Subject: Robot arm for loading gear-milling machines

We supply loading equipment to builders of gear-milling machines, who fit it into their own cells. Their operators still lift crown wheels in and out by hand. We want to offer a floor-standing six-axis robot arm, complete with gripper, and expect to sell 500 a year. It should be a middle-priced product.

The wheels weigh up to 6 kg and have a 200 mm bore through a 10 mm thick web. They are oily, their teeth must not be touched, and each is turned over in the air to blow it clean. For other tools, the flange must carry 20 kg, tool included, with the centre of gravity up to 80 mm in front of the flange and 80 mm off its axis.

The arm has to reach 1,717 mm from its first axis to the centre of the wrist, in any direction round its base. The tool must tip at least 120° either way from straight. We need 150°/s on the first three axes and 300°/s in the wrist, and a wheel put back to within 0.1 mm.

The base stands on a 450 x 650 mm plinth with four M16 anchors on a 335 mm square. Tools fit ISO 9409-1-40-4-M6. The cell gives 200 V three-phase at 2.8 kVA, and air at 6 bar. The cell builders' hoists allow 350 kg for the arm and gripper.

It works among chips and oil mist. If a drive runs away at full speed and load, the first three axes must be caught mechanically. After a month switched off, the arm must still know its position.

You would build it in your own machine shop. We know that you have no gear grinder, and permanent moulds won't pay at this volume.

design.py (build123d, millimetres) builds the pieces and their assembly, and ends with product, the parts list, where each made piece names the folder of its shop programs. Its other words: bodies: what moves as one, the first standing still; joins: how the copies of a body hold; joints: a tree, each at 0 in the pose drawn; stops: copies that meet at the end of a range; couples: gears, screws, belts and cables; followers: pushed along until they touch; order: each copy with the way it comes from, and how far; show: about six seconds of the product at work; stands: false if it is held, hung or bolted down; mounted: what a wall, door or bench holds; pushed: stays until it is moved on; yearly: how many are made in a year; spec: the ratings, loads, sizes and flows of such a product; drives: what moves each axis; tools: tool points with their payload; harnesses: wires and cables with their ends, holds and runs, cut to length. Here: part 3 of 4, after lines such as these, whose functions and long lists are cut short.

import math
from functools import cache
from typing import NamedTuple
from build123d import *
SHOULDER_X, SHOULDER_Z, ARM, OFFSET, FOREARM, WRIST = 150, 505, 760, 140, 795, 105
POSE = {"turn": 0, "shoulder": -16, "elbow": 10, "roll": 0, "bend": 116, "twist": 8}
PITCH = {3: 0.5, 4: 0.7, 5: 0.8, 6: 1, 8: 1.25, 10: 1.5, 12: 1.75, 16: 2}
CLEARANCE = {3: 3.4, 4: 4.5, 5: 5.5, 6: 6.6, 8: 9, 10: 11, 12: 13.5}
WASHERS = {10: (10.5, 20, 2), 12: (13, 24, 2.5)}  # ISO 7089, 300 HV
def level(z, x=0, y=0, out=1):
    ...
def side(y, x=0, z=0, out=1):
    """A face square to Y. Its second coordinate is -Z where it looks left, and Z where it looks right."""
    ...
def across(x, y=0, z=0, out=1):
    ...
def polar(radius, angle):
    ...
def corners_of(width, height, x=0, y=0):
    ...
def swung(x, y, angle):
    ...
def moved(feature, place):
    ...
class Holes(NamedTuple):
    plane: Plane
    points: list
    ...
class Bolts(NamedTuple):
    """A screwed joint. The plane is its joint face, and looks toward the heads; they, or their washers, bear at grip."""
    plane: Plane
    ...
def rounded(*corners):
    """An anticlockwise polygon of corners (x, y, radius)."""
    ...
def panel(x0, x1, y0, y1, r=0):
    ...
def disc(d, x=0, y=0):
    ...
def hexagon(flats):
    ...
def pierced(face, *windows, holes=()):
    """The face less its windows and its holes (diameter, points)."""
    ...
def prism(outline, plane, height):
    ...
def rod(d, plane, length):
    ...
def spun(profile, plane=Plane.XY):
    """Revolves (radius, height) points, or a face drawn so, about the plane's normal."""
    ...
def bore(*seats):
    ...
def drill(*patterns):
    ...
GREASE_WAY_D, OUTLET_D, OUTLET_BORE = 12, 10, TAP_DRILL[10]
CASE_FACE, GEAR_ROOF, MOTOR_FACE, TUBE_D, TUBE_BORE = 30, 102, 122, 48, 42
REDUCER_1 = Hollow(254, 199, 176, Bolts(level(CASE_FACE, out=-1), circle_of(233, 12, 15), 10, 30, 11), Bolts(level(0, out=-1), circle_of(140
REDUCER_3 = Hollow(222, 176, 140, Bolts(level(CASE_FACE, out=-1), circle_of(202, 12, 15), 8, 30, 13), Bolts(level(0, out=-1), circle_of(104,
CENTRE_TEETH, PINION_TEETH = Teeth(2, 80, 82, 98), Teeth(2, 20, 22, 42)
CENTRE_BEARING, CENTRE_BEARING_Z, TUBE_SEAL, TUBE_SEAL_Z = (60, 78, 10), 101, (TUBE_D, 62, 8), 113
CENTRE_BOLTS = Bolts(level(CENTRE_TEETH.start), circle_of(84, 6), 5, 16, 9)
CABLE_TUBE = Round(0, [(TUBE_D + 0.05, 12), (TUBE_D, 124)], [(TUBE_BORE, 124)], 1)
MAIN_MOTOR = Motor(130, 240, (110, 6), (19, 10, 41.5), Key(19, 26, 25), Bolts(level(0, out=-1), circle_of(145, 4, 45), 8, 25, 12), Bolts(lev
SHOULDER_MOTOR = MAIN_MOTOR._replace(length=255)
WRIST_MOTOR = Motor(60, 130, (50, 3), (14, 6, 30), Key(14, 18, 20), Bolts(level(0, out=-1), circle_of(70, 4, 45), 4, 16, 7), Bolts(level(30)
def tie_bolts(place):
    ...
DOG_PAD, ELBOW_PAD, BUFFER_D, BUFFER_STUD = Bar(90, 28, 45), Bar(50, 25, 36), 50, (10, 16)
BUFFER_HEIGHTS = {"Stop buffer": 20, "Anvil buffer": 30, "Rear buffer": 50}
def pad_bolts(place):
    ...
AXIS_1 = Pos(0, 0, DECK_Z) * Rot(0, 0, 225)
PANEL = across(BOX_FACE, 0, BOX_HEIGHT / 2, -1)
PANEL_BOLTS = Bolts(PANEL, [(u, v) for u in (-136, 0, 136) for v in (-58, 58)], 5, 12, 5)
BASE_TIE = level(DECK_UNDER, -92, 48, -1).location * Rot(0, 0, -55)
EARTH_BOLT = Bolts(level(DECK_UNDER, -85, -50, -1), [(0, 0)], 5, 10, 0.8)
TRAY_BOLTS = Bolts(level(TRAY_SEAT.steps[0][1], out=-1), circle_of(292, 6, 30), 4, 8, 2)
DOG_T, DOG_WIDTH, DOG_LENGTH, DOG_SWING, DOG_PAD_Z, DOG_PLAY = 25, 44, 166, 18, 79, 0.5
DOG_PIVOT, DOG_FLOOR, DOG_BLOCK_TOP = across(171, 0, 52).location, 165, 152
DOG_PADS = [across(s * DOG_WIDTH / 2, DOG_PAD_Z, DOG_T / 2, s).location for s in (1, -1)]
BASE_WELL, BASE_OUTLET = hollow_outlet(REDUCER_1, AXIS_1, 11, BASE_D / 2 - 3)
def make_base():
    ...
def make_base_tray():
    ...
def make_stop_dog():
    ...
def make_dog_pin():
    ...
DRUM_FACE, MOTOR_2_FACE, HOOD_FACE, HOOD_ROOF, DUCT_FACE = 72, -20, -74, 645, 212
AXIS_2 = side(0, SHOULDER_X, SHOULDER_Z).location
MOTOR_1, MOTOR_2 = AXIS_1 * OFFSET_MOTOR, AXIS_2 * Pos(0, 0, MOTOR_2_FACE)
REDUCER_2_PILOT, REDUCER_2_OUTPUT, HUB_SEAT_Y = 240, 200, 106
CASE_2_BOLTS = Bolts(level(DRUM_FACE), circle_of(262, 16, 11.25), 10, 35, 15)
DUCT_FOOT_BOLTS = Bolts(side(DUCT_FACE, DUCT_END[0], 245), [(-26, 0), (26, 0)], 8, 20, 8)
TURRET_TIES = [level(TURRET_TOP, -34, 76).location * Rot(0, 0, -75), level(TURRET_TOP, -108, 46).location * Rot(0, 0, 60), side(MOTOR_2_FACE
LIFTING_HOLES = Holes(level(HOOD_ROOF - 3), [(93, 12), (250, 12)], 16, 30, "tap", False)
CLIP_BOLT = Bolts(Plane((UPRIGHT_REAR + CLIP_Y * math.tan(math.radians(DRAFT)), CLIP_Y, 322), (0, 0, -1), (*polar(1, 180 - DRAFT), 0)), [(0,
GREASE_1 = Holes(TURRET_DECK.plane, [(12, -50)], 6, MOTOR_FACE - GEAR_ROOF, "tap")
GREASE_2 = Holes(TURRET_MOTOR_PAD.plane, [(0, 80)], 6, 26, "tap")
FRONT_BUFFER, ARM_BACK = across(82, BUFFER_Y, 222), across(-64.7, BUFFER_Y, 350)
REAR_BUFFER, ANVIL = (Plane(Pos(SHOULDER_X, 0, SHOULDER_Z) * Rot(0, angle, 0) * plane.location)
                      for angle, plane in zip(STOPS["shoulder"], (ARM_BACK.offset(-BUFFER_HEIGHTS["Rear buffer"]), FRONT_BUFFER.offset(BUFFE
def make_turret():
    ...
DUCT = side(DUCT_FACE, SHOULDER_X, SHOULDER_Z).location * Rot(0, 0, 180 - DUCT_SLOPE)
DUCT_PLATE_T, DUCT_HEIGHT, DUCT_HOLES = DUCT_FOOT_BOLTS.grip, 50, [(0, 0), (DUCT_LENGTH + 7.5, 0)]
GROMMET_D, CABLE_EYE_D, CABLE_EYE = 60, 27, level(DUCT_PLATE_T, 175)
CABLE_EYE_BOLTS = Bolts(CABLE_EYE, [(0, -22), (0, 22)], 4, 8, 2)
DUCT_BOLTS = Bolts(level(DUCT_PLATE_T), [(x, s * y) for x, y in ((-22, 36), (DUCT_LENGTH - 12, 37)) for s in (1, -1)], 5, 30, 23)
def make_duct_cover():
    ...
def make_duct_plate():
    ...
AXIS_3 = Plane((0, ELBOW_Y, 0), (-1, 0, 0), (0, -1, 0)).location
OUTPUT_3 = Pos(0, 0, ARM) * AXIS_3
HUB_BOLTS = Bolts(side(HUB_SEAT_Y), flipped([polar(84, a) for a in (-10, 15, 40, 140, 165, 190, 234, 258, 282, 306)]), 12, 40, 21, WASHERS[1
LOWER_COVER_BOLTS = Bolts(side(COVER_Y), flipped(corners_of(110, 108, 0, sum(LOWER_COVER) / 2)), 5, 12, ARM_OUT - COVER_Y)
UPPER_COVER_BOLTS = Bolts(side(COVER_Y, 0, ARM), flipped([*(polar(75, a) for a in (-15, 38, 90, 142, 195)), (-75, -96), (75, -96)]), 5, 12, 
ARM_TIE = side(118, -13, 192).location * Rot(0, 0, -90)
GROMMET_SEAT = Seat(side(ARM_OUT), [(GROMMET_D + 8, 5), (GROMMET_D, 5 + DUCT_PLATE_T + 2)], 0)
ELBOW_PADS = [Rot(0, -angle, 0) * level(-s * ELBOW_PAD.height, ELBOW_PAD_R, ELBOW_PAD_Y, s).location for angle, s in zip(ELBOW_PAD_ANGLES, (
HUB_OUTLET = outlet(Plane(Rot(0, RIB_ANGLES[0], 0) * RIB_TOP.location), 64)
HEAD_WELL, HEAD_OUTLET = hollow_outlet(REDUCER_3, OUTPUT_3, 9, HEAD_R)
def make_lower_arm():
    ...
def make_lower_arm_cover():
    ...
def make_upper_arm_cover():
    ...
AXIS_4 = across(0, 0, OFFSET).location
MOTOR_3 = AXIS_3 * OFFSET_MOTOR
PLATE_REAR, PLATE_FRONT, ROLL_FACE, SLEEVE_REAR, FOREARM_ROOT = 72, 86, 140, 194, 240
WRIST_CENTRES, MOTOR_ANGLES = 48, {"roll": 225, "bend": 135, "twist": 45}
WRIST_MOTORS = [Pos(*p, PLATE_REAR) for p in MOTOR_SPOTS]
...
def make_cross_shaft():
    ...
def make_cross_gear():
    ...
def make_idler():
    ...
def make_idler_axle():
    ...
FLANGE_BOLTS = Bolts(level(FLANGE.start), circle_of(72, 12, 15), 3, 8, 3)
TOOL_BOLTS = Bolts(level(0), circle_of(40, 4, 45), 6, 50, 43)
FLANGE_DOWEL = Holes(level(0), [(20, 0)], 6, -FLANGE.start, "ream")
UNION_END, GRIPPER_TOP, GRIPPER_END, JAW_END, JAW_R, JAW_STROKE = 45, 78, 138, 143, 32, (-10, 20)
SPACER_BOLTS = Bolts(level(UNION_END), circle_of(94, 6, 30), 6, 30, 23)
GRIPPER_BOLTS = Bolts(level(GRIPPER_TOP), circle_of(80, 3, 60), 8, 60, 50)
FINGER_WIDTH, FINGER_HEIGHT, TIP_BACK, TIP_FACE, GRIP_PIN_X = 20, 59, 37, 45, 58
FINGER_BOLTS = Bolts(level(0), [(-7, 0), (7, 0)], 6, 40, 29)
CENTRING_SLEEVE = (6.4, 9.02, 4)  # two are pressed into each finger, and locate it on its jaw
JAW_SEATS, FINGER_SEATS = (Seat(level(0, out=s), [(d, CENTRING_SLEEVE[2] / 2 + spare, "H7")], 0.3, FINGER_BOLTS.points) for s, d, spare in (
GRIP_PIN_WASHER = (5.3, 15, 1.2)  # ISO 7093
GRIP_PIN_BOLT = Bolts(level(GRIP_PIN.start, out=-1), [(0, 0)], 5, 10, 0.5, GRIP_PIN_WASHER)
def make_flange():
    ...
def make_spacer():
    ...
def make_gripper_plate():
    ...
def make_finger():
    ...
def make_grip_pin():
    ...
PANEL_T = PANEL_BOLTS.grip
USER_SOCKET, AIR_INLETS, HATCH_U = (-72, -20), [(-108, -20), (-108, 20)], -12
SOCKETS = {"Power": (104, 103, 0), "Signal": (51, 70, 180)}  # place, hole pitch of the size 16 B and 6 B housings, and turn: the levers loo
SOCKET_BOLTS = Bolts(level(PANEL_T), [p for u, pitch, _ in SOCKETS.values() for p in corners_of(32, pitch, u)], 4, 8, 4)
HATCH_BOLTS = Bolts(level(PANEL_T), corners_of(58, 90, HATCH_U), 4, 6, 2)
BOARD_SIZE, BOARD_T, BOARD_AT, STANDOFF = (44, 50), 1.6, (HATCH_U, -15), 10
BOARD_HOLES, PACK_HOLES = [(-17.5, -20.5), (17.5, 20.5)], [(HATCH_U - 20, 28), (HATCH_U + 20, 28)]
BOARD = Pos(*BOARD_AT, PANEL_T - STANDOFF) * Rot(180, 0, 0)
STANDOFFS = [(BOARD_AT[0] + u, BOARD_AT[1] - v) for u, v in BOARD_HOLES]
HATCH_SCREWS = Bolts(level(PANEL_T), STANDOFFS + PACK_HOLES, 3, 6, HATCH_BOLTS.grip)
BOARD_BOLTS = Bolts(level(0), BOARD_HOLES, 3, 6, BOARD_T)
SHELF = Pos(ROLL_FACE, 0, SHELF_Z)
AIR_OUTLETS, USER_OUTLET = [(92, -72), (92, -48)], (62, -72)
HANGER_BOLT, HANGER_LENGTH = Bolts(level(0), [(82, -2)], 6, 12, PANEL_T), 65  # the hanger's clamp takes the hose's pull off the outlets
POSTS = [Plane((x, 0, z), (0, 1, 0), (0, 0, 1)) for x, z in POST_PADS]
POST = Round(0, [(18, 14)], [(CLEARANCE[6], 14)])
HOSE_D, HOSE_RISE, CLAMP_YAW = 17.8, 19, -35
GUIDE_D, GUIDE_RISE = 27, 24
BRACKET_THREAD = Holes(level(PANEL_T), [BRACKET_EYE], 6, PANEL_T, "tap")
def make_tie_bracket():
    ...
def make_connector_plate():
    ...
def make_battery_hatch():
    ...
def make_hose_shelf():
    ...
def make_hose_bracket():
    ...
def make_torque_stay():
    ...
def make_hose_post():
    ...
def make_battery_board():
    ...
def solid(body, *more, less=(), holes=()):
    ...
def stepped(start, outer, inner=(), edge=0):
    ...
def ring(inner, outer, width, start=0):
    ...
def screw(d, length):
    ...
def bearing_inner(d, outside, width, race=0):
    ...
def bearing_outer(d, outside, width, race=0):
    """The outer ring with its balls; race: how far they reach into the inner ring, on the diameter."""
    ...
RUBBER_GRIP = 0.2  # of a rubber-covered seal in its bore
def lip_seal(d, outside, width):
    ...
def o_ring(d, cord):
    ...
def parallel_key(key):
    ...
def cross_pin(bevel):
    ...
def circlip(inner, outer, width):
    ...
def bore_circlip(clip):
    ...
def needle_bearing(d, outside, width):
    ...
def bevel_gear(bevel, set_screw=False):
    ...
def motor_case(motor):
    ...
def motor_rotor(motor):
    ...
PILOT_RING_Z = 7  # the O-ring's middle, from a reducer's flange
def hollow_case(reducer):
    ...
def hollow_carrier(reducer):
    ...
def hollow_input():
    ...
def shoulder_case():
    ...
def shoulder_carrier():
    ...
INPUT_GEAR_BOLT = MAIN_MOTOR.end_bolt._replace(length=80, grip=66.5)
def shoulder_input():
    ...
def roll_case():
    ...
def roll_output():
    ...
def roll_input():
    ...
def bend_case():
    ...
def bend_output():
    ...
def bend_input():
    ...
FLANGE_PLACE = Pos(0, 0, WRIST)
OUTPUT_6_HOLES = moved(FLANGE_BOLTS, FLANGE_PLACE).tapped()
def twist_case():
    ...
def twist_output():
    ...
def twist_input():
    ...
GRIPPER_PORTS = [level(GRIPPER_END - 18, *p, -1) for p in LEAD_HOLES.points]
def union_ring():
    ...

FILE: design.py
def union_rotor():
    return solid(stepped(-5, [(24.97, 0), (62, 10.1), (70, 25.9), (62, 37), (110, UNION_END)], edge=0.5),
                 holes=[TOOL_BOLTS.clear(UNION_END), SPACER_BOLTS.tapped(8), Holes(level(0, out=-1), FLANGE_DOWEL.points, 6.02, 7, through=False)])


def gripper_body():
    outline = rounded(*[(*swung(68, y, a), 3) for a in (0, 120, 240) for y in (-18, 18)])
    elbows = [s for p in GRIPPER_PORTS for s in (rod(10, p, -16), rod(8, Plane(p.origin + (0, 0, 11), z_dir=(-p.origin.X, -p.origin.Y, 0)), 9))]
    valve_cap = Plane((*polar(49, 300), GRIPPER_TOP + 20), z_dir=polar(1, 300)) * stepped(0, [(28, 3)], edge=1)
    inner, outer = (JAW_R + s + reach for s, reach in zip(JAW_STROKE, (-13, 13)))
    guide = prism(panel(inner, outer, -10.05, 10.05), level(GRIPPER_END - 20), 21).fuse(prism(panel(inner, outer, -14.05, 14.05), level(GRIPPER_END - 20), 10))
    return solid(prism(outline, level(GRIPPER_TOP), GRIPPER_END - GRIPPER_TOP), rod(39.97, level(GRIPPER_TOP - 4), 5), valve_cap, *elbows,
                 less=[Rot(0, 0, a) * guide for a in (0, 120, 240)], holes=[GRIPPER_BOLTS.clear(GRIPPER_END - GRIPPER_TOP)])


def gripper_jaw():
    foot = level(GRIPPER_END - JAW_END - 19.95)
    with BuildPart() as jaw:
        add([prism(panel(-13, 13, -10, 10), foot, -foot.origin.Z), prism(panel(-13, 13, -14, 14), foot, 9.9)])
        drill(FINGER_BOLTS.tapped())
        bore(JAW_SEATS)
    return jaw.part


def main_socket(pitch):
    half = pitch / 2
    lever, insert = pierced(panel(-3, 26, 3.8 - half, half - 3.8, 3), panel(-1, 24, 5.5 - half, half - 5.5, 2)), panel(-17, 17, 9.5 - half, half - 9.5, 2)
    return solid(prism(panel(-21.5, 21.5, -half - 5, half + 5, 4), Plane.XY, SOCKET_BOLTS.grip), prism(panel(-21, 21, 5 - half, half - 5, 5), Plane.XY, 28), prism(insert, level(-12), 13),
                 prism(lever, level(16), 7), less=[prism(insert, level(24), 5)], holes=[Holes(level(SOCKET_BOLTS.grip), corners_of(32, pitch), CLEARANCE[4], SOCKET_BOLTS.grip)])


# Behind panel and nut, a user socket keeps 11 of thread for the 9 that an M12 plug to IEC 61076-2-101 takes
USER_THREAD, AIR_THREAD, BULKHEAD_NOSE = 20, 12, 14


def bulkhead(nose, thread, mouth, depth):
    """A panel fitting on an M12 x 1 thread."""
    return solid(stepped(-thread, [(12, 1), (nose, BULKHEAD_NOSE)], edge=0.5), prism(hexagon(15), Plane.XY, 4), less=[rod(mouth, level(z, out=out), -depth) for z, out in ((-thread, -1), (BULKHEAD_NOSE, 1))])


def grommet():
    r = GROMMET_D / 2
    return solid(spun(rounded((r - 3, -2, 4.5), (r + 3, -2, 1), (r + 3, DUCT_PLATE_T + 2, 1), (r - 3, DUCT_PLATE_T + 2, 4.5))), less=[ring(GROMMET_D, GROMMET_D + 8, DUCT_PLATE_T)])


def grease_nipple():
    return solid(stepped(-6, [(6, 1), (4.5, 7), (6.5, 11)], edge=0.5), prism(hexagon(8), Plane.XY, 4))


def grease_plug():
    return solid(stepped(-6, [(6, 0), (10, 3)], edge=0.5), less=[prism(hexagon(3), level(-1), 5)])


def flush_plug(d):
    return solid(stepped(-d, [(d, 0)], edge=0.5), less=[prism(hexagon(d / 2), level(-0.4 * d), d)])


def eye_plug():
    return solid(stepped(-10, [(LIFTING_HOLES.d, 0), (22, 3)], edge=0.5), less=[prism(hexagon(8), level(-2), 6)])


def buffer(height):
    return solid(stepped(-BUFFER_STUD[1], [(BUFFER_STUD[0], 0), (BUFFER_D, height)], edge=0.5))


def stop_pad(bar):
    return solid(prism(panel(-bar.length / 2, bar.length / 2, -bar.width / 2, bar.width / 2, 2), Plane.XY, bar.height), holes=[pad_bolts(Location()).clear(bar.height)])


def tube_boot():
    """It shuts the upright cable tube's mouth against chips; its soft lip yields to the harness."""
    top, r = CABLE_TUBE.outer[-1][1], (TUBE_BORE + RUBBER_GRIP) / 2
    return solid(spun([(r, top - 8), (r, top), (TUBE_D / 2 + 2, top), (TUBE_D / 2 + 2, top + 2), (r, top + 2), (13, top + 5), (13, top + 4), (r - 2, top + 1), (r - 2, top - 8)]))


def battery_pack():
    return solid(prism(panel(HATCH_U - 24, HATCH_U + 24, 17, 39, 3), level(PANEL_T), -20), holes=[PACK_THREADS])


PACK_THREADS = Holes(level(PANEL_T), PACK_HOLES, 3, 6, "tap", False)
CLAMP_FOOT, CLIP_D, CLIP_EYE = 3, 11, (12.5, 0, 7.5)
CLAMP_BOLT = Bolts(level(0), [(0, 0)], 6, 25, POST.outer[0][1] + CLAMP_FOOT)
HANGER_CLAMP_BOLT = HANGER_BOLT._replace(points=[(0, 0)], grip=CLAMP_FOOT)


def hexagon_spacer(flats, d, length):
    return solid(prism(pierced(hexagon(flats), disc(d)), Plane.XY, -length))


def cable_clip():
    eye = side(-6, CLIP_EYE[0], CLIP_EYE[2])
    return solid(rod(CLIP_D + 3.6, eye, 12), prism(panel(-6, CLIP_EYE[0], -6, 6), Plane.XY, CLIP_BOLT.grip), less=[rod(CLIP_D, eye, 12)], holes=[CLIP_BOLT._replace(plane=Plane.XY).clear()])


def cable_eye():
    """It keeps the harness off the duct's walls, and lets it turn and slide."""
    r, foot = CABLE_EYE_D / 2, CABLE_EYE_BOLTS._replace(plane=Plane.XY)
    return solid(spun(panel(r, r + 2.2, -7, 7, 1), across(0, 0, r + 1.5)), prism(panel(-8, 8, -28, 28, 4), Plane.XY, foot.grip), less=[rod(40, Plane.XY, -2)], holes=[foot.clear()])


def hose_holder(section, rise=HOSE_RISE):
    """A ring that snaps shut over the conduit, on a foot with its screw beneath."""
    return solid(spun(section, side(0, 0, rise)), prism(panel(-10, 10, -7, 7, 2), Plane.XY, 10), holes=[Holes(level(45), [(0, 0)], CLEARANCE[6], 45, sink=(11, 45 - CLAMP_FOOT))])


def hose_clamp():
    return hose_holder(panel(HOSE_D / 2, HOSE_D / 2 + 5, -9, 9, 1))


def hose_guide():
    """The conduit slides, turns and tilts in its round-lipped eye."""
    return hose_holder(panel(GUIDE_D / 2, GUIDE_D / 2 + 6, -7.5, 7.5, 2.8), GUIDE_RISE)


def hose_swivel():
    """Its sleeve locks over the conduit's end and turns freely in the holder, so the conduit is never wrung."""
    return hose_holder((panel(HOSE_D / 2, HOSE_D / 2 + 3, -12, 12) + panel(HOSE_D / 2 + 1, HOSE_D / 2 + 7, -9, 9, 1)).faces()[0])


# ---------------------------------------------------------------- the pose

def spin(angle):
    return Rot(0, 0, angle)


def up(z):
    return Pos(0, 0, z)


def meshed(clock, toward, count, back, mate):
    """The angle of a gear whose mate stands at clock; toward and back are the ways from each to the mesh."""
    return back + (180 - (clock - toward) * count) / mate


BASE = spin(180)
TURRET = BASE * spin(POSE["turn"])
LOWER = TURRET * Pos(SHOULDER_X, 0, SHOULDER_Z) * Rot(0, POSE["shoulder"], 0)
ELBOW = LOWER * up(ARM) * Rot(0, -POSE["elbow"], 0)
FORE = ELBOW * Pos(FOREARM, 0, OFFSET) * Rot(POSE["roll"], 0, 0)
HAND = FORE * Rot(0, POSE["bend"], 0)
J1, J2, J3, J4, J5, J6 = TURRET * AXIS_1, TURRET * AXIS_2, ELBOW * AXIS_3, ELBOW * AXIS_4, FORE * AXIS_5, HAND * AXIS_6
OUT_1, OUT_2, OUT_3, OUT_4, OUT_5, OUT_6 = BASE * AXIS_1, LOWER * side(0).location, LOWER * OUTPUT_3, J4 * spin(POSE["roll"]), HAND * AXIS_5, J6 * spin(POSE["twist"])
TOOL, CROSS, CHUTE, REAR = OUT_6 * FLANGE_PLACE, HAND * side(0).location, TURRET * DUCT, BASE * PANEL.location
HOLLOWS, MAIN_MOTORS = [J1, J3], [TURRET * MOTOR_1, ELBOW * MOTOR_3, TURRET * MOTOR_2]
MAIN_ROTORS = [p * spin(180 / PINION_TEETH.count) for p in MAIN_MOTORS]
WHEEL_AT = {axis: J4 * spin(angle) for axis, angle in WHEEL_CLOCKS.items()}
ROTOR_AT = {axis: J4 * p * spin(meshed(WHEEL_CLOCKS[axis], angle, WHEEL_TEETH[axis].count, angle + 180, WRIST_PINION_TEETH[axis].count))
            for (axis, angle), p in zip(MOTOR_ANGLES.items(), WRIST_MOTORS)}
APEX = up(FOREARM) * Rot(180, 0, 0)
BEND_FRONT = J4 * spin(FRONT_CLOCKS["bend"])
BEND_INPUT = J5 * spin(meshed(-FRONT_CLOCKS["bend"], 180, BEVEL_PINION.count, 180, BEVEL_WHEEL.count))
CLOCKS = [meshed(-FRONT_CLOCKS["twist"], 0, MITRE.count, 180 - POSE["bend"], MITRE.count)]
for _ in range(2):
    CLOCKS.append(meshed(CLOCKS[-1], 0, CROSS_TEETH.count, 180, CROSS_TEETH.count))
TRAIN = [CROSS * Pos(k * CROSS_X / 2, 0, 0) * spin(clock) for k, clock in enumerate(CLOCKS)]
CROSS_SHAFTS, TWIST_INPUT = TRAIN[::2], J6 * spin(meshed(CLOCKS[2], 0, MITRE.count, 0, MITRE.count))
MITRES = [J4 * spin(FRONT_CLOCKS["twist"]) * APEX, *CROSS_SHAFTS, TWIST_INPUT * up(CROSS_X)]
SHAFT_BEARINGS = [J4 * up(z) for z in (FOREARM + SHAFT_BEARING_X, FOREARM + SHAFT_BEARING_X + SHAFT_BEARING[2], WHEELS["roll"].start)]
CROSS_BEARINGS = [p * up(y) for p in CROSS_SHAFTS for y in CROSS_BEARINGS_Y]
JAWS = [TOOL * spin(a) * Pos(JAW_R, 0, JAW_END) for a in (0, 120, 240)]
POST_PLACES = [FORE * p.location for p in POSTS]
HANGER, BRACKET, EARTH = ELBOW * SHELF * Pos(*HANGER_BOLT.points[0]), FORE * BRACKET_PAD.location, BASE * EARTH_BOLT.plane.location
CLIPS = [TURRET * CLIP_BOLT.plane.location, OUT_5 * CAP_CLIP_BOLT.plane.location]
POST_TOPS = [p * up(POST.outer[0][1]) for p in POST_PLACES]
GUIDE, SWIVEL = POST_TOPS[0], HANGER * up(-HANGER_LENGTH) * Rot(0, 180, 0)
CLAMPS = [POST_TOPS[1] * spin(CLAMP_YAW), BRACKET * BRACKET_THREAD.places[0] * spin(90)]
GROMMETS = [*[CHUTE * Pos(*p) for p in DUCT_HOLES], LOWER * GROMMET_SEAT.plane.offset(-GROMMET_SEAT.steps[0][1] - DUCT_PLATE_T).location]
SOCKET_SIDES = (0, 90, 0)
TIES = [BASE * BASE_TIE, *[TURRET * p for p in TURRET_TIES], LOWER * ARM_TIE, ELBOW * ELBOW_TIE]
SET_SCREW = BEND_FRONT * APEX * across(BEND_SHAFT_FLAT.plane.origin.X + 4, 0, BEVEL_PINION.pin[1]).location
USER_PLACES, AIR_PLACES = ([*[REAR * Pos(*p, PANEL_T) for p in inlets], *[ELBOW * SHELF * level(0, *p, -1).location for p in outlets]]
                           for inlets, outlets in (([USER_SOCKET], [USER_OUTLET]), (AIR_INLETS, AIR_OUTLETS)))
NIPPLES = [link * holes.places[0] for link, holes in ((TURRET, GREASE_1), (TURRET, GREASE_2), (ELBOW, GREASE_3), (J4, GREASE_4), (HAND, CHEEK_PORTS[0]), (FORE, NOSE_PORTS[0]))]
OUTLETS = [link * holes[0].places[0] for link, holes in ((BASE, BASE_OUTLET), (LOWER, HUB_OUTLET), (LOWER, HEAD_OUTLET), (ELBOW, GEAR_ROOM_OUTLET))]
CHEEK_PLUG = HAND * CHEEK_PORTS[1].places[0]
FLUSH_PLUGS = [FORE * NOSE_PORTS[1].places[0], *[HAND * port.places[0] for port in MITRE_PORTS]]
PIVOT = BASE * DOG_PIVOT
DOG = PIVOT * up(DOG_PLAY) * spin(DOG_SWING)
PADS = {"Stop pad": [DOG * p for p in DOG_PADS], "Elbow pad": [ELBOW * p for p in ELBOW_PADS]}
BUFFERS = [LOWER * FRONT_BUFFER.location, TURRET * ANVIL.location, TURRET * REAR_BUFFER.location]
GRIP_PINS = [jaw * Pos(GRIP_PIN_X, 0) for jaw in JAWS]
SOCKET_PLACES = {name: REAR * Pos(u, 0, PANEL_T) * spin(angle) for name, (u, _, angle) in SOCKETS.items()}


def copies(piece, places):
    return [place * piece for place in places]


def screws(bolts, *links):
    return copies(screw(bolts.d, bolts.length), [link * p for link in links for p in bolts.places])


if __name__ == "__main__":
    assembly = Compound(children=[
        BASE * make_base(),  # Base-1
        TURRET * make_turret(),  # Turret-1
        LOWER * make_lower_arm(),  # Lower arm-1
        ELBOW * make_elbow_housing(),  # Elbow housing-1
        FORE * make_forearm(),  # Forearm-1
        HAND * make_wrist_body(),  # Wrist body-1

        J1 * hollow_case(REDUCER_1),  # Reducer 1 case-1
        OUT_1 * hollow_carrier(REDUCER_1),  # Reducer 1 carrier-1
        J1 * hollow_input(),  # Reducer 1 input-1
        J1 * up(CASE_FACE + PILOT_RING_Z) * o_ring(REDUCER_1.pilot - 5, 3),  # Reducer 1 O-ring-1
        *screws(REDUCER_1.case_bolts, J1),  # Reducer 1 screw
        *screws(REDUCER_1.output_bolts, OUT_1),  # Base screw
        J3 * hollow_case(REDUCER_3),  # Reducer 3 case-1
        OUT_3 * hollow_carrier(REDUCER_3),  # Reducer 3 carrier-1
        J3 * hollow_input(),  # Reducer 3 input-1
        J3 * up(CASE_FACE + PILOT_RING_Z) * o_ring(REDUCER_3.pilot - 5, 3),  # Reducer 3 O-ring-1
        *screws(REDUCER_3.case_bolts, J3),  # Reducer 3 screw
        *copies(ring(*WASHERS[10]), [OUT_3 * p for p in REDUCER_3.output_bolts.clear().places]),  # Elbow washer
        *screws(REDUCER_3.output_bolts, OUT_3),  # Elbow screw
        *copies(make_centre_gear(), HOLLOWS),  # Centre gear
        *screws(CENTRE_BOLTS, *HOLLOWS),  # Centre gear screw
        *copies(bearing_inner(*CENTRE_BEARING, 2), [p * up(CENTRE_BEARING_Z) for p in HOLLOWS]),  # Centre bearing inner
        *copies(bearing_outer(*CENTRE_BEARING, 2), [p * up(CENTRE_BEARING_Z) for p in HOLLOWS]),  # Centre bearing outer
        *copies(make_cable_tube(), [OUT_1, OUT_3]),  # Cable tube
        *copies(lip_seal(*TUBE_SEAL), [p * up(TUBE_SEAL_Z) for p in HOLLOWS]),  # Tube seal
        *copies(motor_case(MAIN_MOTOR), [p * spin(a) for p, a in zip(MAIN_MOTORS, SOCKET_SIDES)][:2]),  # Main motor
        *copies(motor_rotor(MAIN_MOTOR), MAIN_ROTORS[:2]),  # Main rotor
        *copies(make_main_pinion(), MAIN_ROTORS[:2]),  # Main pinion
        *copies(parallel_key(MAIN_MOTOR.key), MAIN_ROTORS),  # Main key
        *copies(ring(6.4, MAIN_MOTOR.washer, 2, PINION_TEETH.end), MAIN_ROTORS[:2]),  # Main end washer
        *screws(MAIN_MOTOR.end_bolt, *MAIN_ROTORS[:2]),  # Main end screw
        *copies(o_ring(MAIN_MOTOR.pilot[0] - 3, 2), [p * up(3) for p in MAIN_MOTORS]),  # Motor O-ring
        *screws(MAIN_MOTOR.bolts, *MAIN_MOTORS),  # Main motor screw
        *copies(grease_nipple(), NIPPLES),  # Grease nipple
        *copies(flush_plug(OUTLET_D), OUTLETS),  # Outlet plug
        CHEEK_PLUG * grease_plug(),  # Grease plug-1
        *copies(flush_plug(6), FLUSH_PLUGS),  # Flush plug
        *copies(eye_plug(), [TURRET * p for p in LIFTING_HOLES.places]),  # Eye plug
        OUT_1 * tube_boot(),  # Tube boot-1
        DOG * make_stop_dog(),  # Stop dog-1
        PIVOT * make_dog_pin(),  # Dog pin-1
        *copies(stop_pad(DOG_PAD), PADS["Stop pad"]),  # Stop pad
        *copies(stop_pad(ELBOW_PAD), PADS["Elbow pad"]),  # Elbow pad
        *screws(pad_bolts(Location()), *PADS["Stop pad"], *PADS["Elbow pad"]),  # Stop pad screw

        J2 * shoulder_case(),  # Reducer 2 case-1
        OUT_2 * shoulder_carrier(),  # Reducer 2 carrier-1
        MAIN_ROTORS[2] * shoulder_input(),  # Reducer 2 input-1
        J2 * up(DRUM_FACE - PILOT_RING_Z) * o_ring(REDUCER_2_PILOT - 5, 3),  # Reducer 2 O-ring-1
        *screws(CASE_2_BOLTS, J2),  # Reducer 2 screw
        *copies(ring(*WASHERS[12]), [LOWER * p for p in HUB_BOLTS.clear().places]),  # Hub washer
        *screws(HUB_BOLTS, LOWER),  # Hub screw
        MAIN_MOTORS[2] * spin(SOCKET_SIDES[2]) * motor_case(SHOULDER_MOTOR),  # Shoulder motor-1
        MAIN_ROTORS[2] * motor_rotor(SHOULDER_MOTOR),  # Shoulder rotor-1
        *screws(INPUT_GEAR_BOLT, MAIN_ROTORS[2]),  # Input gear screw
        BUFFERS[0] * buffer(BUFFER_HEIGHTS["Stop buffer"]),  # Stop buffer-1
        BUFFERS[1] * buffer(BUFFER_HEIGHTS["Anvil buffer"]),  # Anvil buffer-1
        BUFFERS[2] * buffer(BUFFER_HEIGHTS["Rear buffer"]),  # Rear buffer-1
        CHUTE * make_duct_plate(),  # Duct plate-1
        *screws(DUCT_FOOT_BOLTS, TURRET),  # Duct foot screw
        *copies(grommet(), GROMMETS),  # Grommet
        CHUTE * CABLE_EYE.location * cable_eye(),  # Cable eye-1
        *screws(CABLE_EYE_BOLTS, CHUTE),  # Cable eye screw
        CHUTE * make_duct_cover(),  # Duct cover-1
        *screws(DUCT_BOLTS, CHUTE),  # Duct screw
        LOWER * LOWER_COVER_BOLTS.plane.location * make_lower_arm_cover(),  # Lower arm cover-1
        LOWER * UPPER_COVER_BOLTS.plane.location * make_upper_arm_cover(),  # Upper arm cover-1
        *screws(LOWER_COVER_BOLTS, LOWER),  # Arm cover screw
        *screws(UPPER_COVER_BOLTS, LOWER),  # Arm cover screw
        *copies(make_tie_bracket(), TIES),  # Tie bracket
        *screws(tie_bolts(Location()), *TIES),  # Tie bracket screw
        *copies(cable_clip(), CLIPS),  # Cable clip
        *screws(CLIP_BOLT, TURRET),  # Cable clip screw
        *screws(CAP_CLIP_BOLT, OUT_5),  # Cable clip screw

        J4 * roll_case(),  # Reducer 4 case-1
        OUT_4 * roll_output(),  # Reducer 4 output-1
        WHEEL_AT["roll"] * roll_input(),  # Reducer 4 input-1
        *screws(CASE_4_BOLTS, J4),  # Reducer 4 screw
        WHEEL_AT["roll"] * make_roll_wheel(),  # Roll wheel-1
        *screws(ROLL_WHEEL_BOLTS, WHEEL_AT["roll"]),  # Roll wheel screw
        OUT_4 * make_roll_sleeve(),  # Roll sleeve-1
        *screws(OUTPUT_4_BOLTS, OUT_4),  # Sleeve screw
        OUT_4 * up(SLEEVE_REAR + 8) * lip_seal(*SHAFT_SEAL),  # Shaft seal-1
        *screws(FOREARM_BOLTS, OUT_4),  # Forearm screw
        J4 * make_motor_plate(),  # Motor plate-1
        *screws(PLATE_BOLTS, J4),  # Motor plate screw
        *copies(ring(0, 5, 20), [J4 * Pos(*p, PLATE_FRONT - 8) for p in PLATE_DOWELS]),  # Motor plate dowel
        *copies(motor_case(WRIST_MOTOR), [J4 * p for p in WRIST_MOTORS]),  # Wrist motor
        *copies(motor_rotor(WRIST_MOTOR), ROTOR_AT.values()),  # Wrist rotor
        *screws(WRIST_MOTOR.bolts, *[J4 * p for p in WRIST_MOTORS]),  # Wrist motor screw
        *copies(parallel_key(WRIST_MOTOR.key), ROTOR_AT.values()),  # Wrist motor key
        *copies(ring(5.3, WRIST_MOTOR.washer, 2, WRIST_MOTOR.shaft[2] + 0.5), ROTOR_AT.values()),  # Wrist end washer
        *screws(WRIST_MOTOR.end_bolt, *ROTOR_AT.values()),  # Wrist end screw
        ROTOR_AT["roll"] * make_roll_pinion(),  # Roll pinion-1
        ROTOR_AT["bend"] * make_bend_pinion(),  # Bend pinion-1
        ROTOR_AT["twist"] * make_twist_pinion(),  # Twist pinion-1
        ELBOW * make_motor_cover(),  # Motor cover-1
        *screws(HOOD_BOLTS, J4),  # Motor cover screw
        *screws(HOOD_SPARE, ELBOW),  # Blanking screw

        WHEEL_AT["bend"] * make_bend_tube(),  # Bend tube-1
        BEND_FRONT * make_bend_shaft(),  # Bend shaft-1
        WHEEL_AT["bend"] * make_bend_wheel(),  # Bend wheel-1
        WHEEL_AT["bend"] * parallel_key(WHEEL_KEYS["bend"]),  # Bend key-1
        J4 * up(BEND_TUBE.outer[0][1]) * circlip(17, 22, 1.2),  # Shaft circlip-1
        *copies(bearing_inner(*SHAFT_BEARING), SHAFT_BEARINGS),  # Shaft bearing inner
        *copies(bearing_outer(*SHAFT_BEARING), SHAFT_BEARINGS),  # Shaft bearing outer
        J4 * up(FOREARM + NOSE_CLIP_X) * bore_circlip(NOSE_CLIP),  # Nose circlip-1
        BEND_FRONT * APEX * bevel_gear(BEVEL_PINION, True),  # Bevel pinion-1
        SET_SCREW * ring(0, 3, 4, -4),  # Bevel set screw-1
        WHEEL_AT["twist"] * make_twist_shaft(),  # Twist shaft-1
        WHEEL_AT["twist"] * make_twist_wheel(),  # Twist wheel-1
        WHEEL_AT["twist"] * parallel_key(WHEEL_KEYS["twist"]),  # Twist key-1
        J4 * up(TWIST_SHAFT.start) * bearing_inner(*TAIL_BEARING),  # Tail bearing inner-1
        J4 * up(TWIST_SHAFT.start) * bearing_outer(*TAIL_BEARING),  # Tail bearing outer-1
        J4 * up(NEEDLE_Z) * needle_bearing(*NEEDLE_BEARING),  # Shaft needle bearing-1
        J4 * up(NOSE_BEARING_Z) * bearing_inner(*NOSE_BEARING),  # Nose bearing inner-1
        J4 * up(NOSE_BEARING_Z) * bearing_outer(*NOSE_BEARING),  # Nose bearing outer-1
        J4 * up(NOSE_SPACER_Z) * ring(8.05, 10, FOREARM - MITRE.back - NOSE_SPACER_Z),  # Nose spacer-1
        *copies(bevel_gear(MITRE), MITRES),  # Mitre gear
        *copies(cross_pin(MITRE), MITRES),  # Mitre pin
        J4 * up(FOREARM + NOSE_PLUG_X) * ring(0, NOSE_PLUG_D + RUBBER_GRIP, 4),  # Nose plug-1

        J5 * CASE_5_BOLTS.plane.location * make_bend_shim(),  # Bend shim-1
        J5 * bend_case(),  # Reducer 5 case-1
        OUT_5 * bend_output(),  # Reducer 5 output-1
        BEND_INPUT * bend_input(),  # Reducer 5 input-1
        BEND_INPUT * bevel_gear(BEVEL_WHEEL),  # Bevel wheel-1
        BEND_INPUT * cross_pin(BEVEL_WHEEL),  # Bevel pin-1
        *screws(CASE_5_BOLTS, J5),  # Reducer 5 screw
        OUT_5 * make_wrist_cap(),  # Wrist cap-1
        *screws(OUTPUT_5_BOLTS, OUT_5),  # Cap screw
        OUT_5 * up(CAP_LUG_TOP) * make_torque_stay(),  # Torque stay-1
        *screws(CAP_BOLTS, OUT_5),  # Lug screw
        *copies(ring(0, LUG_DOWELS.d, 20), [OUT_5 * p * up(-LUG_DOWELS.depth) for p in LUG_DOWELS.places]),  # Lug dowel
        *screws(STAY_BOLTS, OUT_5),  # Stay screw
        CROSS * up(CHEEK_BEARING_Y) * bearing_inner(*CHEEK_BEARING),  # Cheek bearing inner-1
        CROSS * up(CHEEK_BEARING_Y) * bearing_outer(*CHEEK_BEARING),  # Cheek bearing outer-1
        *copies(make_cross_shaft(), CROSS_SHAFTS),  # Cross shaft
        *copies(bearing_inner(*CROSS_BEARING), CROSS_BEARINGS),  # Cross bearing inner
        *copies(bearing_outer(*CROSS_BEARING), CROSS_BEARINGS),  # Cross bearing outer
        *copies(ring(20, CROSS_BEARING[1] - 0.1, SHIM), [p * up(y - SHIM) for p in CROSS_SHAFTS for y in (CROSS_BEARINGS_Y[0], CROSS_CLIP_Y)]),  # Cross shim
        *copies(bore_circlip(CROSS_CLIP), [p * up(CROSS_CLIP_Y) for p in CROSS_SHAFTS]),  # Bore circlip
        *copies(ring(*CROSS_SPACER, CROSS_SPACER_Y), CROSS_SHAFTS),  # Cross spacer
        *copies(make_cross_gear(), CROSS_SHAFTS),  # Cross gear
        *copies(parallel_key(CROSS_KEY), CROSS_SHAFTS),  # Cross key
        *copies(ring(4.3, 14, 1, CROSS_TEETH.end), CROSS_SHAFTS),  # Cross washer
        *screws(CROSS_BOLT, *CROSS_SHAFTS),  # Cross screw
        TRAIN[1] * make_idler(),  # Idler-1
        TRAIN[1] * up(IDLER_Y) * needle_bearing(*IDLER_BEARING),  # Idler needle bearing-1
        *copies(ring(*THRUST_WASHER), [TRAIN[1] * up(y) for y in THRUST_WASHERS_Y]),  # Thrust washer
        TRAIN[1] * make_idler_axle(),  # Idler axle-1
        HAND * WRIST_COVER_BOLTS.plane.location * make_wrist_cover(),  # Wrist cover-1
        *screws(WRIST_COVER_BOLTS, HAND),  # Wrist cover screw
        J6 * twist_case(),  # Reducer 6 case-1
        OUT_6 * twist_output(),  # Reducer 6 output-1
        TWIST_INPUT * twist_input(),  # Reducer 6 input-1
        *screws(CASE_6_BOLTS, J6),  # Reducer 6 screw
        TOOL * make_flange(),  # Flange-1
        *screws(FLANGE_BOLTS, TOOL),  # Flange screw
        TOOL * FLANGE_DOWEL.places[0] * up(-7.5) * ring(0, 6, 14),  # Flange dowel-1

        HAND * union_ring(),  # Feed-through ring-1
        TOOL * union_rotor(),  # Feed-through rotor-1
        *screws(TOOL_BOLTS, TOOL),  # Tool screw
        *copies(make_spacer(), [TOOL * Pos(*p) for p in SPACER_BOLTS.points]),  # Spacer
        TOOL * make_gripper_plate(),  # Gripper plate-1
        *screws(SPACER_BOLTS, TOOL),  # Spacer screw
        TOOL * gripper_body(),  # Gripper body-1
        *screws(GRIPPER_BOLTS, TOOL),  # Gripper screw
        *copies(gripper_jaw(), JAWS),  # Gripper jaw
        *copies(make_finger(), JAWS),  # Finger
        *screws(FINGER_BOLTS, *JAWS),  # Finger screw
        *copies(ring(*CENTRING_SLEEVE), [jaw * Pos(*p, -CENTRING_SLEEVE[2] / 2) for jaw in JAWS for p in FINGER_BOLTS.points]),  # Centring sleeve
        *copies(make_grip_pin(), GRIP_PINS),  # Grip pin
        *copies(ring(*GRIP_PIN_WASHER), [p * GRIP_PIN_BOLT.clear().places[0] for p in GRIP_PINS]),  # Grip pin washer
        *screws(GRIP_PIN_BOLT, *GRIP_PINS),  # Grip pin screw

        REAR * make_connector_plate(),  # Connector plate-1
        *screws(PANEL_BOLTS, BASE),  # Connector plate screw
        SOCKET_PLACES["Power"] * main_socket(SOCKETS["Power"][1]),  # Power socket-1
        SOCKET_PLACES["Signal"] * main_socket(SOCKETS["Signal"][1]),  # Signal socket-1
        *screws(SOCKET_BOLTS, REAR),  # Socket screw
        *copies(bulkhead(12, USER_THREAD, 8.3, 9.5), USER_PLACES),  # User socket
        *copies(bulkhead(11, AIR_THREAD, 4.2, 6), AIR_PLACES),  # Air fitting
        *copies(solid(prism(pierced(hexagon(15), disc(12)), level(-PANEL_T), -4)), USER_PLACES + AIR_PLACES),  # Lock nut
        REAR * up(PANEL_T) * make_battery_hatch(),  # Battery hatch-1
        *screws(HATCH_BOLTS, REAR),  # Hatch screw
        REAR * battery_pack(),  # Battery pack-1
        *copies(hexagon_spacer(5.5, 3, STANDOFF), [REAR * Pos(*p, PANEL_T) for p in STANDOFFS]),  # Standoff
        *screws(HATCH_SCREWS, REAR),  # Battery screw
        REAR * BOARD * make_battery_board(),  # Battery board-1
        *screws(BOARD_BOLTS, REAR * BOARD),  # Board screw
        ELBOW * SHELF * make_hose_shelf(),  # Hose shelf-1
        *screws(SHELF_BOLTS, ELBOW),  # Shelf screw
        *copies(make_hose_post(), POST_PLACES),  # Hose post
        BRACKET * make_hose_bracket(),  # Hose bracket-1
        *screws(BRACKET_BOLTS, FORE),  # Hose bracket screw
        *copies(hose_clamp(), CLAMPS),  # Hose clamp
        GUIDE * hose_guide(),  # Hose guide-1
        SWIVEL * hose_swivel(),  # Hose swivel-1
        *screws(CLAMP_BOLT, *POST_PLACES),  # Hose clamp screw
        HANGER * hexagon_spacer(13, 6, HANGER_LENGTH),  # Hanger-1
        *screws(HANGER_BOLT, ELBOW * SHELF),  # Hanger screw
        *screws(HANGER_CLAMP_BOLT, SWIVEL, CLAMPS[1]),  # Hanger screw
        *screws(EARTH_BOLT, BASE),  # Earth screw
        BASE * TRAY_BOLTS.plane.location * make_base_tray(),  # Base tray-1
        *screws(TRAY_BOLTS, BASE),  # Tray screw
    ])


# ---------------------------------------------------------------- pieces
# The A356 castings are solution-treated and aged to T6 before they are machined
GREY, DARK, BLACK, ALLOY, SHEET, GEAR_STEEL = "#8f9290 paint", "#2a2c2c paint", "blackened steel", "aluminium A356", "structural steel S355", "alloy steel 42CrMo4"
MADE = [("cast iron", DARK, "Base"), ("ductile iron", GREY, "Turret"),
        (ALLOY, GREY, "Lower arm", "Elbow housing", "Forearm", "Wrist body", "Wrist cap", "Motor cover", "Duct cover"),
        ("aluminium 6061-T6", GREY, "Motor plate", "Roll sleeve"), ("aluminium 6061-T6", "aluminium", "Gripper plate", "Spacer", "Hose post", "Finger"),
        ("aluminium 5052-H32", GREY, "Lower arm cover", "Upper arm cover", "Wrist cover"), (SHEET, GREY, "Duct plate", "Hose shelf", "Hose bracket"),
        (SHEET, "zinc steel", "Connector plate", "Tie bracket", "Torque stay"), (GEAR_STEEL, BLACK, "Stop dog", "Dog pin"), ("steel DC01", "zinc steel", "Battery hatch", "Base tray"), ("stainless steel 304", "steel", "Bend shim"),
        (GEAR_STEEL, "steel", "Centre gear", "Main pinion", "Roll wheel", "Bend wheel", "Twist wheel", "Roll pinion", "Bend pinion", "Twist pinion", "Cross gear", "Idler"),
        ("steel C45", BLACK, "Cable tube", "Bend tube", "Bend shaft", "Cross shaft", "Flange", "Grip pin"), ("bearing steel 100Cr6", "steel", "Twist shaft", "Idler axle"), ("FR4", "green plastic", "Battery board")]
# Screws are class 12.9, and go in with threadlocker, which also seals the holes that run through into grease; the faces of the gear rooms have liquid gasket
SCREWS = {"Reducer 1": REDUCER_1.case_bolts, "Base": REDUCER_1.output_bolts, "Reducer 3": REDUCER_3.case_bolts, "Elbow": REDUCER_3.output_bolts, "Centre gear": CENTRE_BOLTS,
          "Main end": MAIN_MOTOR.end_bolt, "Main motor": MAIN_MOTOR.bolts, "Reducer 2": CASE_2_BOLTS, "Hub": HUB_BOLTS, "Input gear": INPUT_GEAR_BOLT, "Duct foot": DUCT_FOOT_BOLTS,
          "Duct": DUCT_BOLTS, "Arm cover": UPPER_COVER_BOLTS, "Tie bracket": tie_bolts(Location()), "Reducer 4": CASE_4_BOLTS, "Roll wheel": ROLL_WHEEL_BOLTS, "Sleeve": OUTPUT_4_BOLTS,
          "Forearm": FOREARM_BOLTS, "Motor plate": PLATE_BOLTS, "Wrist motor": WRIST_MOTOR.bolts, "Wrist end": WRIST_MOTOR.end_bolt, "Motor cover": HOOD_BOLTS, "Reducer 5": CASE_5_BOLTS,
          "Cap": OUTPUT_5_BOLTS, "Lug": CAP_BOLTS, "Cross": CROSS_BOLT, "Wrist cover": WRIST_COVER_BOLTS, "Reducer 6": CASE_6_BOLTS, "Flange": FLANGE_BOLTS, "Tool": TOOL_BOLTS,
          "Spacer": SPACER_BOLTS, "Gripper": GRIPPER_BOLTS, "Finger": FINGER_BOLTS, "Connector plate": PANEL_BOLTS, "Socket": SOCKET_BOLTS, "Hatch": HATCH_BOLTS, "Battery": HATCH_SCREWS,
          "Board": BOARD_BOLTS, "Shelf": SHELF_BOLTS, "Hose clamp": CLAMP_BOLT, "Hanger": HANGER_BOLT, "Cable clip": CLIP_BOLT, "Earth": EARTH_BOLT,
          "Stay": STAY_BOLTS, "Grip pin": GRIP_PIN_BOLT, "Stop pad": pad_bolts(Location()), "Blanking": HOOD_SPARE, "Tray": TRAY_BOLTS, "Hose bracket": BRACKET_BOLTS, "Cable eye": CABLE_EYE_BOLTS}


def bought(name, grams=None, finish="steel", material="steel", holes=(), **more):
    threads = [t for h in holes for t in h.threads]
    return {"bought": name, "finish": finish, "material": material, **({"grams": grams} if grams else {}), **({"threads": threads} if threads else {}), **more}


def stud(d, length):
    return [{"male": True, "d": d, "pitch": PITCH[d], "from": [0, 0, 0], "to": [0, 0, -length]}]


def reducer(axis, name, output, grams, output_holes, input_holes=()):
    return {f"Reducer {axis} {part}": bought(name, g, BLACK, holes=h) for part, g, h in zip(("case", output, "input"), grams, ((), [output_holes], input_holes))}


def servo(piece, motor, rating, grams, finish):
    name = f"AC servomotor 200 V {rating}, {motor.square} flange, with shaft seal, 24 V spring brake and absolute encoder"
    return {f"{piece} motor": bought(name, grams[0], finish), f"{piece} rotor": bought(name, grams[1], holes=[motor.end_bolt.tapped()])}


RUBBER = dict(finish="black rubber", material="rubber NBR")
COPOLYESTER = dict(finish="black rubber", material="TPE")
PIECES = {
    **{name: {"folder": name.lower().replace(" ", "_"), "material": material, "finish": finish} for material, finish, *names in MADE for name in names},
    **{f"{name} screw": {"bought": f"ISO4762 M{b.d}x{b.length}", "finish": "zinc steel" if name in ("Forearm", "Earth", "Tray", "Hose bracket") else BLACK} for name, b in SCREWS.items()},
    "Hub washer": {"bought": "ISO7089 M12", "finish": BLACK}, "Elbow washer": {"bought": "ISO7089 M10", "finish": BLACK},
    # The 6804s and the 688 are sealed, 2RS
    **{f"{name} bearing {part}": {"bought": f"BEARING {size}"} for name, size in (("Shaft", 6804), ("Cross", 6900), ("Tail", 698), ("Nose", 688)) for part in ("inner", "outer")},
    **{f"{name} bearing {part}": bought(size, grams) for name, size, grams in (("Centre", "ball bearing 6812, 60x78x10", 52), ("Cheek", "sealed ball bearing 6806-2RS, 30x42x7", 13)) for part in ("inner", "outer")},
    **reducer(1, "hollow cycloidal reducer RV-100C, 36.75:1, with main bearings and output seal", "carrier", (7000, 11300, 1200), REDUCER_1.output_bolts.tapped(), [CENTRE_BOLTS.tapped(11)]),
    **reducer(2, "cycloidal reducer RV-160E, 145:1, with main bearings, output seal and input gear", "carrier", (10000, 16400, 700), moved(HUB_BOLTS, side(0).location.inverse()).tapped()),
    **reducer(3, "hollow cycloidal reducer RV-50C, 32.54:1, with main bearings and output seal", "carrier", (6700, 6700, 1200), REDUCER_3.output_bolts.tapped(), [CENTRE_BOLTS.tapped(11)]),
    **reducer(4, "hollow strain wave reducer size 32, 50:1, sealed, with crossed roller bearing", "output", (1200, 1400, 500), OUTPUT_4_BOLTS.tapped(), [ROLL_WHEEL_BOLTS.tapped()]),
    **reducer(5, "strain wave reducer size 25, 50:1, sealed, with input shaft and crossed roller bearing", "output", (800, 550, 250), OUTPUT_5_BOLTS.tapped()),
    **reducer(6, "flat strain wave reducer size 25, 51:1 at the circular spline, with input shaft, crossed roller bearing and output seal", "output", (430, 330, 130), OUTPUT_6_HOLES),
    **servo("Main", MAIN_MOTOR, "1.3 kW 8.3 Nm 13.5 A, to 4500 rpm", (7500, 2000), GREY),
    **servo("Shoulder", SHOULDER_MOTOR, "2.5 kW 12 Nm 18 A, to 4500 rpm", (9000, 2400), GREY),
    **servo("Wrist", WRIST_MOTOR, "400 W 1.27 Nm 2.8 A, to 6000 rpm", (1400, 350), DARK),
    **{f"Reducer {k} O-ring": {"bought": f"ORING {d - 5}x3"} for k, d in ((1, REDUCER_1.pilot), (2, REDUCER_2_PILOT), (3, REDUCER_3.pilot))},
    "Motor O-ring": {"bought": f"ORING {MAIN_MOTOR.pilot[0] - 3}x2"},
    "Tube seal": bought("radial shaft seal 48x62x8", **RUBBER), "Shaft seal": bought("radial shaft seal 20x32x7", **RUBBER), "Nose plug": bought("sealing end cap 35x4", **RUBBER),  # steel cups under 0.5 of rubber
    "Grommet": bought(f"open grommet {GROMMET_D}/{GROMMET_D - 6} for {DUCT_PLATE_T} mm plate", **RUBBER), "Tube boot": bought(f"slit membrane grommet for a {TUBE_BORE} bore", **RUBBER),
    **{name: bought(f"copolyester crash buffer {BUFFER_D}x{height}, 63 Shore D, {18 * height} J, with M10 stud", threads=stud(*BUFFER_STUD), **COPOLYESTER) for name, height in BUFFER_HEIGHTS.items()},
    **{name: bought(f"copolyester crash pad {bar.length}x{bar.width}x{bar.height}, 63 Shore D, {joules} J, on a 3 mm steel strip", grams, finish, COPOLYESTER["material"])
       for name, bar, joules, grams, finish in (("Stop pad", DOG_PAD, 1030, 185, "black rubber"), ("Elbow pad", ELBOW_PAD, 380, 75, "#7d807e plastic"))},
    "Flush plug": {"bought": "ISO4026 M6x6", "finish": "zinc steel"}, "Outlet plug": {"bought": f"ISO4026 M{OUTLET_D}x{OUTLET_D}", "finish": "zinc steel"},
    "Eye plug": bought("threaded blanking plug M16", None, "#8f9290 plastic", "PA6", threads=stud(LIFTING_HOLES.d, 10)),
    "Grease nipple": bought("grease nipple DIN 71412 A M6", finish="zinc steel", threads=stud(6, 6)), "Grease plug": bought("screw plug M6 with sealing collar", finish="zinc steel", threads=stud(6, 6)),
    **{f"{name} key": bought(f"parallel key DIN 6885 A {k.width}x{k.width}x{k.length}") for name, k in
       (("Main", MAIN_MOTOR.key), ("Wrist motor", WRIST_MOTOR.key), ("Bend", WHEEL_KEYS["bend"]), ("Twist", WHEEL_KEYS["twist"]), ("Cross", CROSS_KEY))},
    "Main end washer": bought("washer 6.4x25x2"), "Wrist end washer": bought("washer 5.3x19x2"), "Cross washer": bought("washer 4.3x14x1"), "Grip pin washer": bought("washer 5.3x15x1.2"),
    "Cross shim": bought("precision shim ring 20x22x0.5"), "Thrust washer": bought("hardened thrust washer AS1024"), "Centring sleeve": bought("centring sleeve 9x4 for M6"),
    "Nose spacer": bought("distance ring 8x10x6"), "Cross spacer": bought("distance ring 10x13x2.5"),

    "Shaft circlip": bought("circlip DIN 471 18x1.2", flexible=True), "Bore circlip": bought("circlip DIN 472 22x1", flexible=True), "Nose circlip": bought("circlip DIN 472 32x1.2", flexible=True),
    "Motor plate dowel": {"bought": "ISO2338 5x20"}, "Flange dowel": {"bought": "ISO2338 6x14"}, "Lug dowel": {"bought": "ISO2338 6x20"}, "Bevel set screw": {"bought": "ISO4026 M3x4"},  # the dowels are m6 in H7, drawn at their nominal size
    "Shaft needle bearing": bought("sealed drawn cup needle bearing HK1014-2RS", 5), "Idler needle bearing": bought("drawn cup needle bearing HK1010", 4),
    "Mitre gear": bought("stock mitre gear, module 1, 18 teeth, case-hardened, bore 6"), "Mitre pin": bought("spring pin ISO 8752 2x12"),
    "Bevel pinion": bought("stock bevel pinion, module 1.25, 22 teeth, hardened, bore 16", holes=[Holes(across(BEVEL_PINION.hub / 2, 0, BEVEL_PINION.pin[1]), [(0, 0)], 3, 3.5)]),
    "Bevel wheel": bought("stock bevel gear, module 1.25, 33 teeth, hardened, bore 10"), "Bevel pin": bought("spring pin ISO 8752 3x20"),
    **{f"Feed-through {part}": bought("rotary feed-through for ISO 9409-1-40, two air ways and a four-way slip ring", grams, finish, "aluminium", holes)
       for part, grams, finish, holes in (("ring", 450, DARK, ()), ("rotor", 550, "aluminium", [SPACER_BOLTS.tapped(8)]))},
    **{f"Gripper {part}": bought("three-jaw long-stroke gripper with pneumatic cylinder, 30 mm and 400 N a jaw at 6 bar, with pressure-keeping valve and jaw sensors", grams, finish, "aluminium", holes)
       for part, grams, finish, holes in (("body", 2200, "#404545 paint", ()), ("jaw", 110, "steel", [FINGER_BOLTS.tapped()]))},
    "Power socket": bought("heavy-duty panel socket, size 16 B, with locking lever and four crimp modules: 4 x 40 A, 8 x 16 A and twice 12 x 10 A", 260, "#a9adad paint", "aluminium"),
    "Signal socket": bought("heavy-duty panel socket, size 6 B, with locking lever and 24 crimp contacts for 0.14 to 0.37 mm2", 160, "#a9adad paint", "aluminium"),
    **{piece: bought(name, grams, "nickel", "brass", threads=[{"male": piece != "Lock nut", "d": 12, "pitch": 1, "from": [0, 0, z0], "to": [0, 0, z1]}]) for piece, name, grams, z0, z1 in
       (("User socket", f"M12 panel feed-through socket, 4 pins, {USER_THREAD} mm rear thread", 22, 0, -USER_THREAD), ("Air fitting", "push-in bulkhead union for 4 mm hose", 16, 0, -AIR_THREAD), ("Lock nut", "panel nut M12x1", 3, -PANEL_T, -PANEL_T - 4))},
    "Battery pack": bought("lithium primary battery pack 3.6 V 4 Ah in a case, with fuse and leads", 45, "black plastic", "ABS", [PACK_THREADS]),
    "Standoff": bought(f"hexagon spacer M3x{STANDOFF}, tapped through", None, "brass", "brass", [Holes(Plane.XY, [(0, 0)], 3, STANDOFF)]),
    "Hanger": bought(f"hexagon spacer M6x{HANGER_LENGTH}, tapped through", None, BLACK, holes=[Holes(Plane.XY, [(0, 0)], 6, HANGER_LENGTH)]),
    "Hose clamp": bought("conduit clip with lid, size 13", None, "black plastic", "PA6"), "Cable clip": bought(f"P-clip {CLIP_D}", None, "black plastic", "PA6"),
    "Cable eye": bought(f"cable guide saddle {CABLE_EYE_D} with lid", None, "black plastic", "PA6"),
    "Hose guide": bought(f"guide eye {GUIDE_D} with lid", None, "black plastic", "PA6"), "Hose swivel": bought("conduit end holder with swivel sleeve, size 13", None, "black plastic", "PA6"),
}

# ---------------------------------------------------------------- order of assembly, bodies and joins
BODIES, JOINS = {"base": []}, []


def at(link, *point):
    return [round(v, 3) for v in (link * Pos(*point)).position]


def way(link, *direction):
    return [round(v, 6) for v in (link * Pos(*(direction or (0, 0, 1)))).position - link.position]


def on(body, *names):
    BODIES.setdefault(body, []).extend(names)
    return list(names)


def put(names, link, sense=1, travel=60, press=None):
    """A step along the link's Z; press names the copy that grips it."""
    JOINS.extend([name, press, "press"] for name in names if press)
    return {"put": names, "from": way(link, 0, 0, sense), "travel": travel}


def fasten(body, name, link, nth=0, bolts=None, first=None):
    """The screws of the nth such joint."""
    bolts = bolts or SCREWS[name]
    first = first or nth * len(bolts.points) + 1
    return put(on(body, *[f"{name} screw-{first + k}" for k in range(len(bolts.points))]), link * bolts.plane.location, 1, bolts.length + 20)


def bearing(name, k, inner, outer, link, sense=1):
    """inner, outer: the body that carries each ring, and the copy that grips it, unless it floats."""
    rings = [f"{name} bearing {part}-{k}" for part in ("inner", "outer")]
    for copy, (body, seat) in zip(rings, (inner, outer)):
        on(body, copy)
        JOINS.extend([[copy, seat, "press"]] if seat else [])
    return put(rings, link, sense)


def built(name, steps, link, sense=1, travel=150):
    return [{"group": name, "steps": steps}, put([f"@{name}"], link, sense, travel)]


def radial(link):
    return link * Rot(0, 90, 0)


def unit(axis, case, output, inner):
    return {"put": on(case, f"Reducer {axis} case-1") + on(output, f"Reducer {axis} {'carrier' if axis < 4 else 'output'}-1") + on(inner, f"Reducer {axis} input-1")}


def hollow_joint(k, axis, joint, body, housing, other):
    link, motor, rotor, gear, turning = HOLLOWS[k - 1], MAIN_MOTORS[k - 1], MAIN_ROTORS[k - 1], f"{joint} gear", f"{joint} rotor"
    return [put(on(body, f"Tube seal-{k}"), link, 1, 30, housing),
            *built(f"reducer {axis}", [unit(axis, body, other, gear), put(on(body, f"Reducer {axis} O-ring-1"), link), put(on(other, f"Cable tube-{k}"), link, -1, 140, f"Reducer {axis} carrier-1"),
                                       put(on(gear, f"Centre gear-{k}"), link), fasten(gear, "Centre gear", link, k - 1),
                                       bearing("Centre", k, (gear, f"Centre gear-{k}"), (body, None), link)], link, -1),
            fasten(body, f"Reducer {axis}", link),
            *built(f"motor {axis}", [{"put": on(body, f"Main motor-{k}") + on(turning, f"Main rotor-{k}")}, put(on(body, f"Motor O-ring-{k}"), motor),
                                     put(on(turning, f"Main key-{k}"), radial(rotor)), put(on(turning, f"Main pinion-{k}"), motor), put(on(turning, f"Main end washer-{k}"), motor),
                                     fasten(turning, "Main end", motor, k - 1)], motor, -1, 300),
            fasten(body, "Main motor", motor, k - 1)]


def wrist_motor(k, axis):
    rotor, turning = ROTOR_AT[axis], f"{axis} rotor"
    return [*built(f"{axis} motor", [{"put": on("elbow", f"Wrist motor-{k}") + on(turning, f"Wrist rotor-{k}")}, put(on(turning, f"Wrist motor key-{k}"), radial(rotor)),
                                     put(on(turning, f"{axis.title()} pinion-1"), J4), put(on(turning, f"Wrist end washer-{k}"), J4), fasten(turning, "Wrist end", J4, k - 1)], J4, -1),
            fasten("elbow", "Wrist motor", J4, k - 1)]


def mitre(k, body):
    return [put(on(body, f"Mitre gear-{k}"), MITRES[k - 1], -1, 30), put(on(body, f"Mitre pin-{k}"), radial(MITRES[k - 1]), 1, 30, f"Mitre gear-{k}")]


def cross_shaft(k, body):
    turning, shaft = f"cross shaft {k}", f"Cross shaft-{k}"
    return [put(on(body, f"Cross shim-{2 * k - 1}"), CROSS, 1, 80),
            *built(turning, [{"put": on(turning, shaft)}, *[bearing("Cross", 2 * k - n, (turning, shaft), (body, None), CROSS, s) for n, s in ((1, -1), (0, 1))], *mitre(k + 1, turning)], CROSS),
            put(on(body, f"Cross shim-{2 * k}"), CROSS), put(on(body, f"Bore circlip-{k}"), CROSS), put(on(turning, f"Cross spacer-{k}"), CROSS)]


def cross_gear(k):
    turning = f"cross shaft {k}"
    return [{"put": on(turning, f"Cross key-{k}"), "path": [way(CROSS_SHAFTS[k - 1], 2.5, 0, 0), way(CROSS, 0, 0, 40)]},
            put(on(turning, f"Cross gear-{k}"), CROSS), put(on(turning, f"Cross washer-{k}"), CROSS), fasten(turning, "Cross", CROSS, k - 1)]


def tie_bracket(k, body):
    return [put(on(body, f"Tie bracket-{k}"), TIES[k - 1], 1, 150), fasten(body, "Tie bracket", TIES[k - 1], k - 1)]
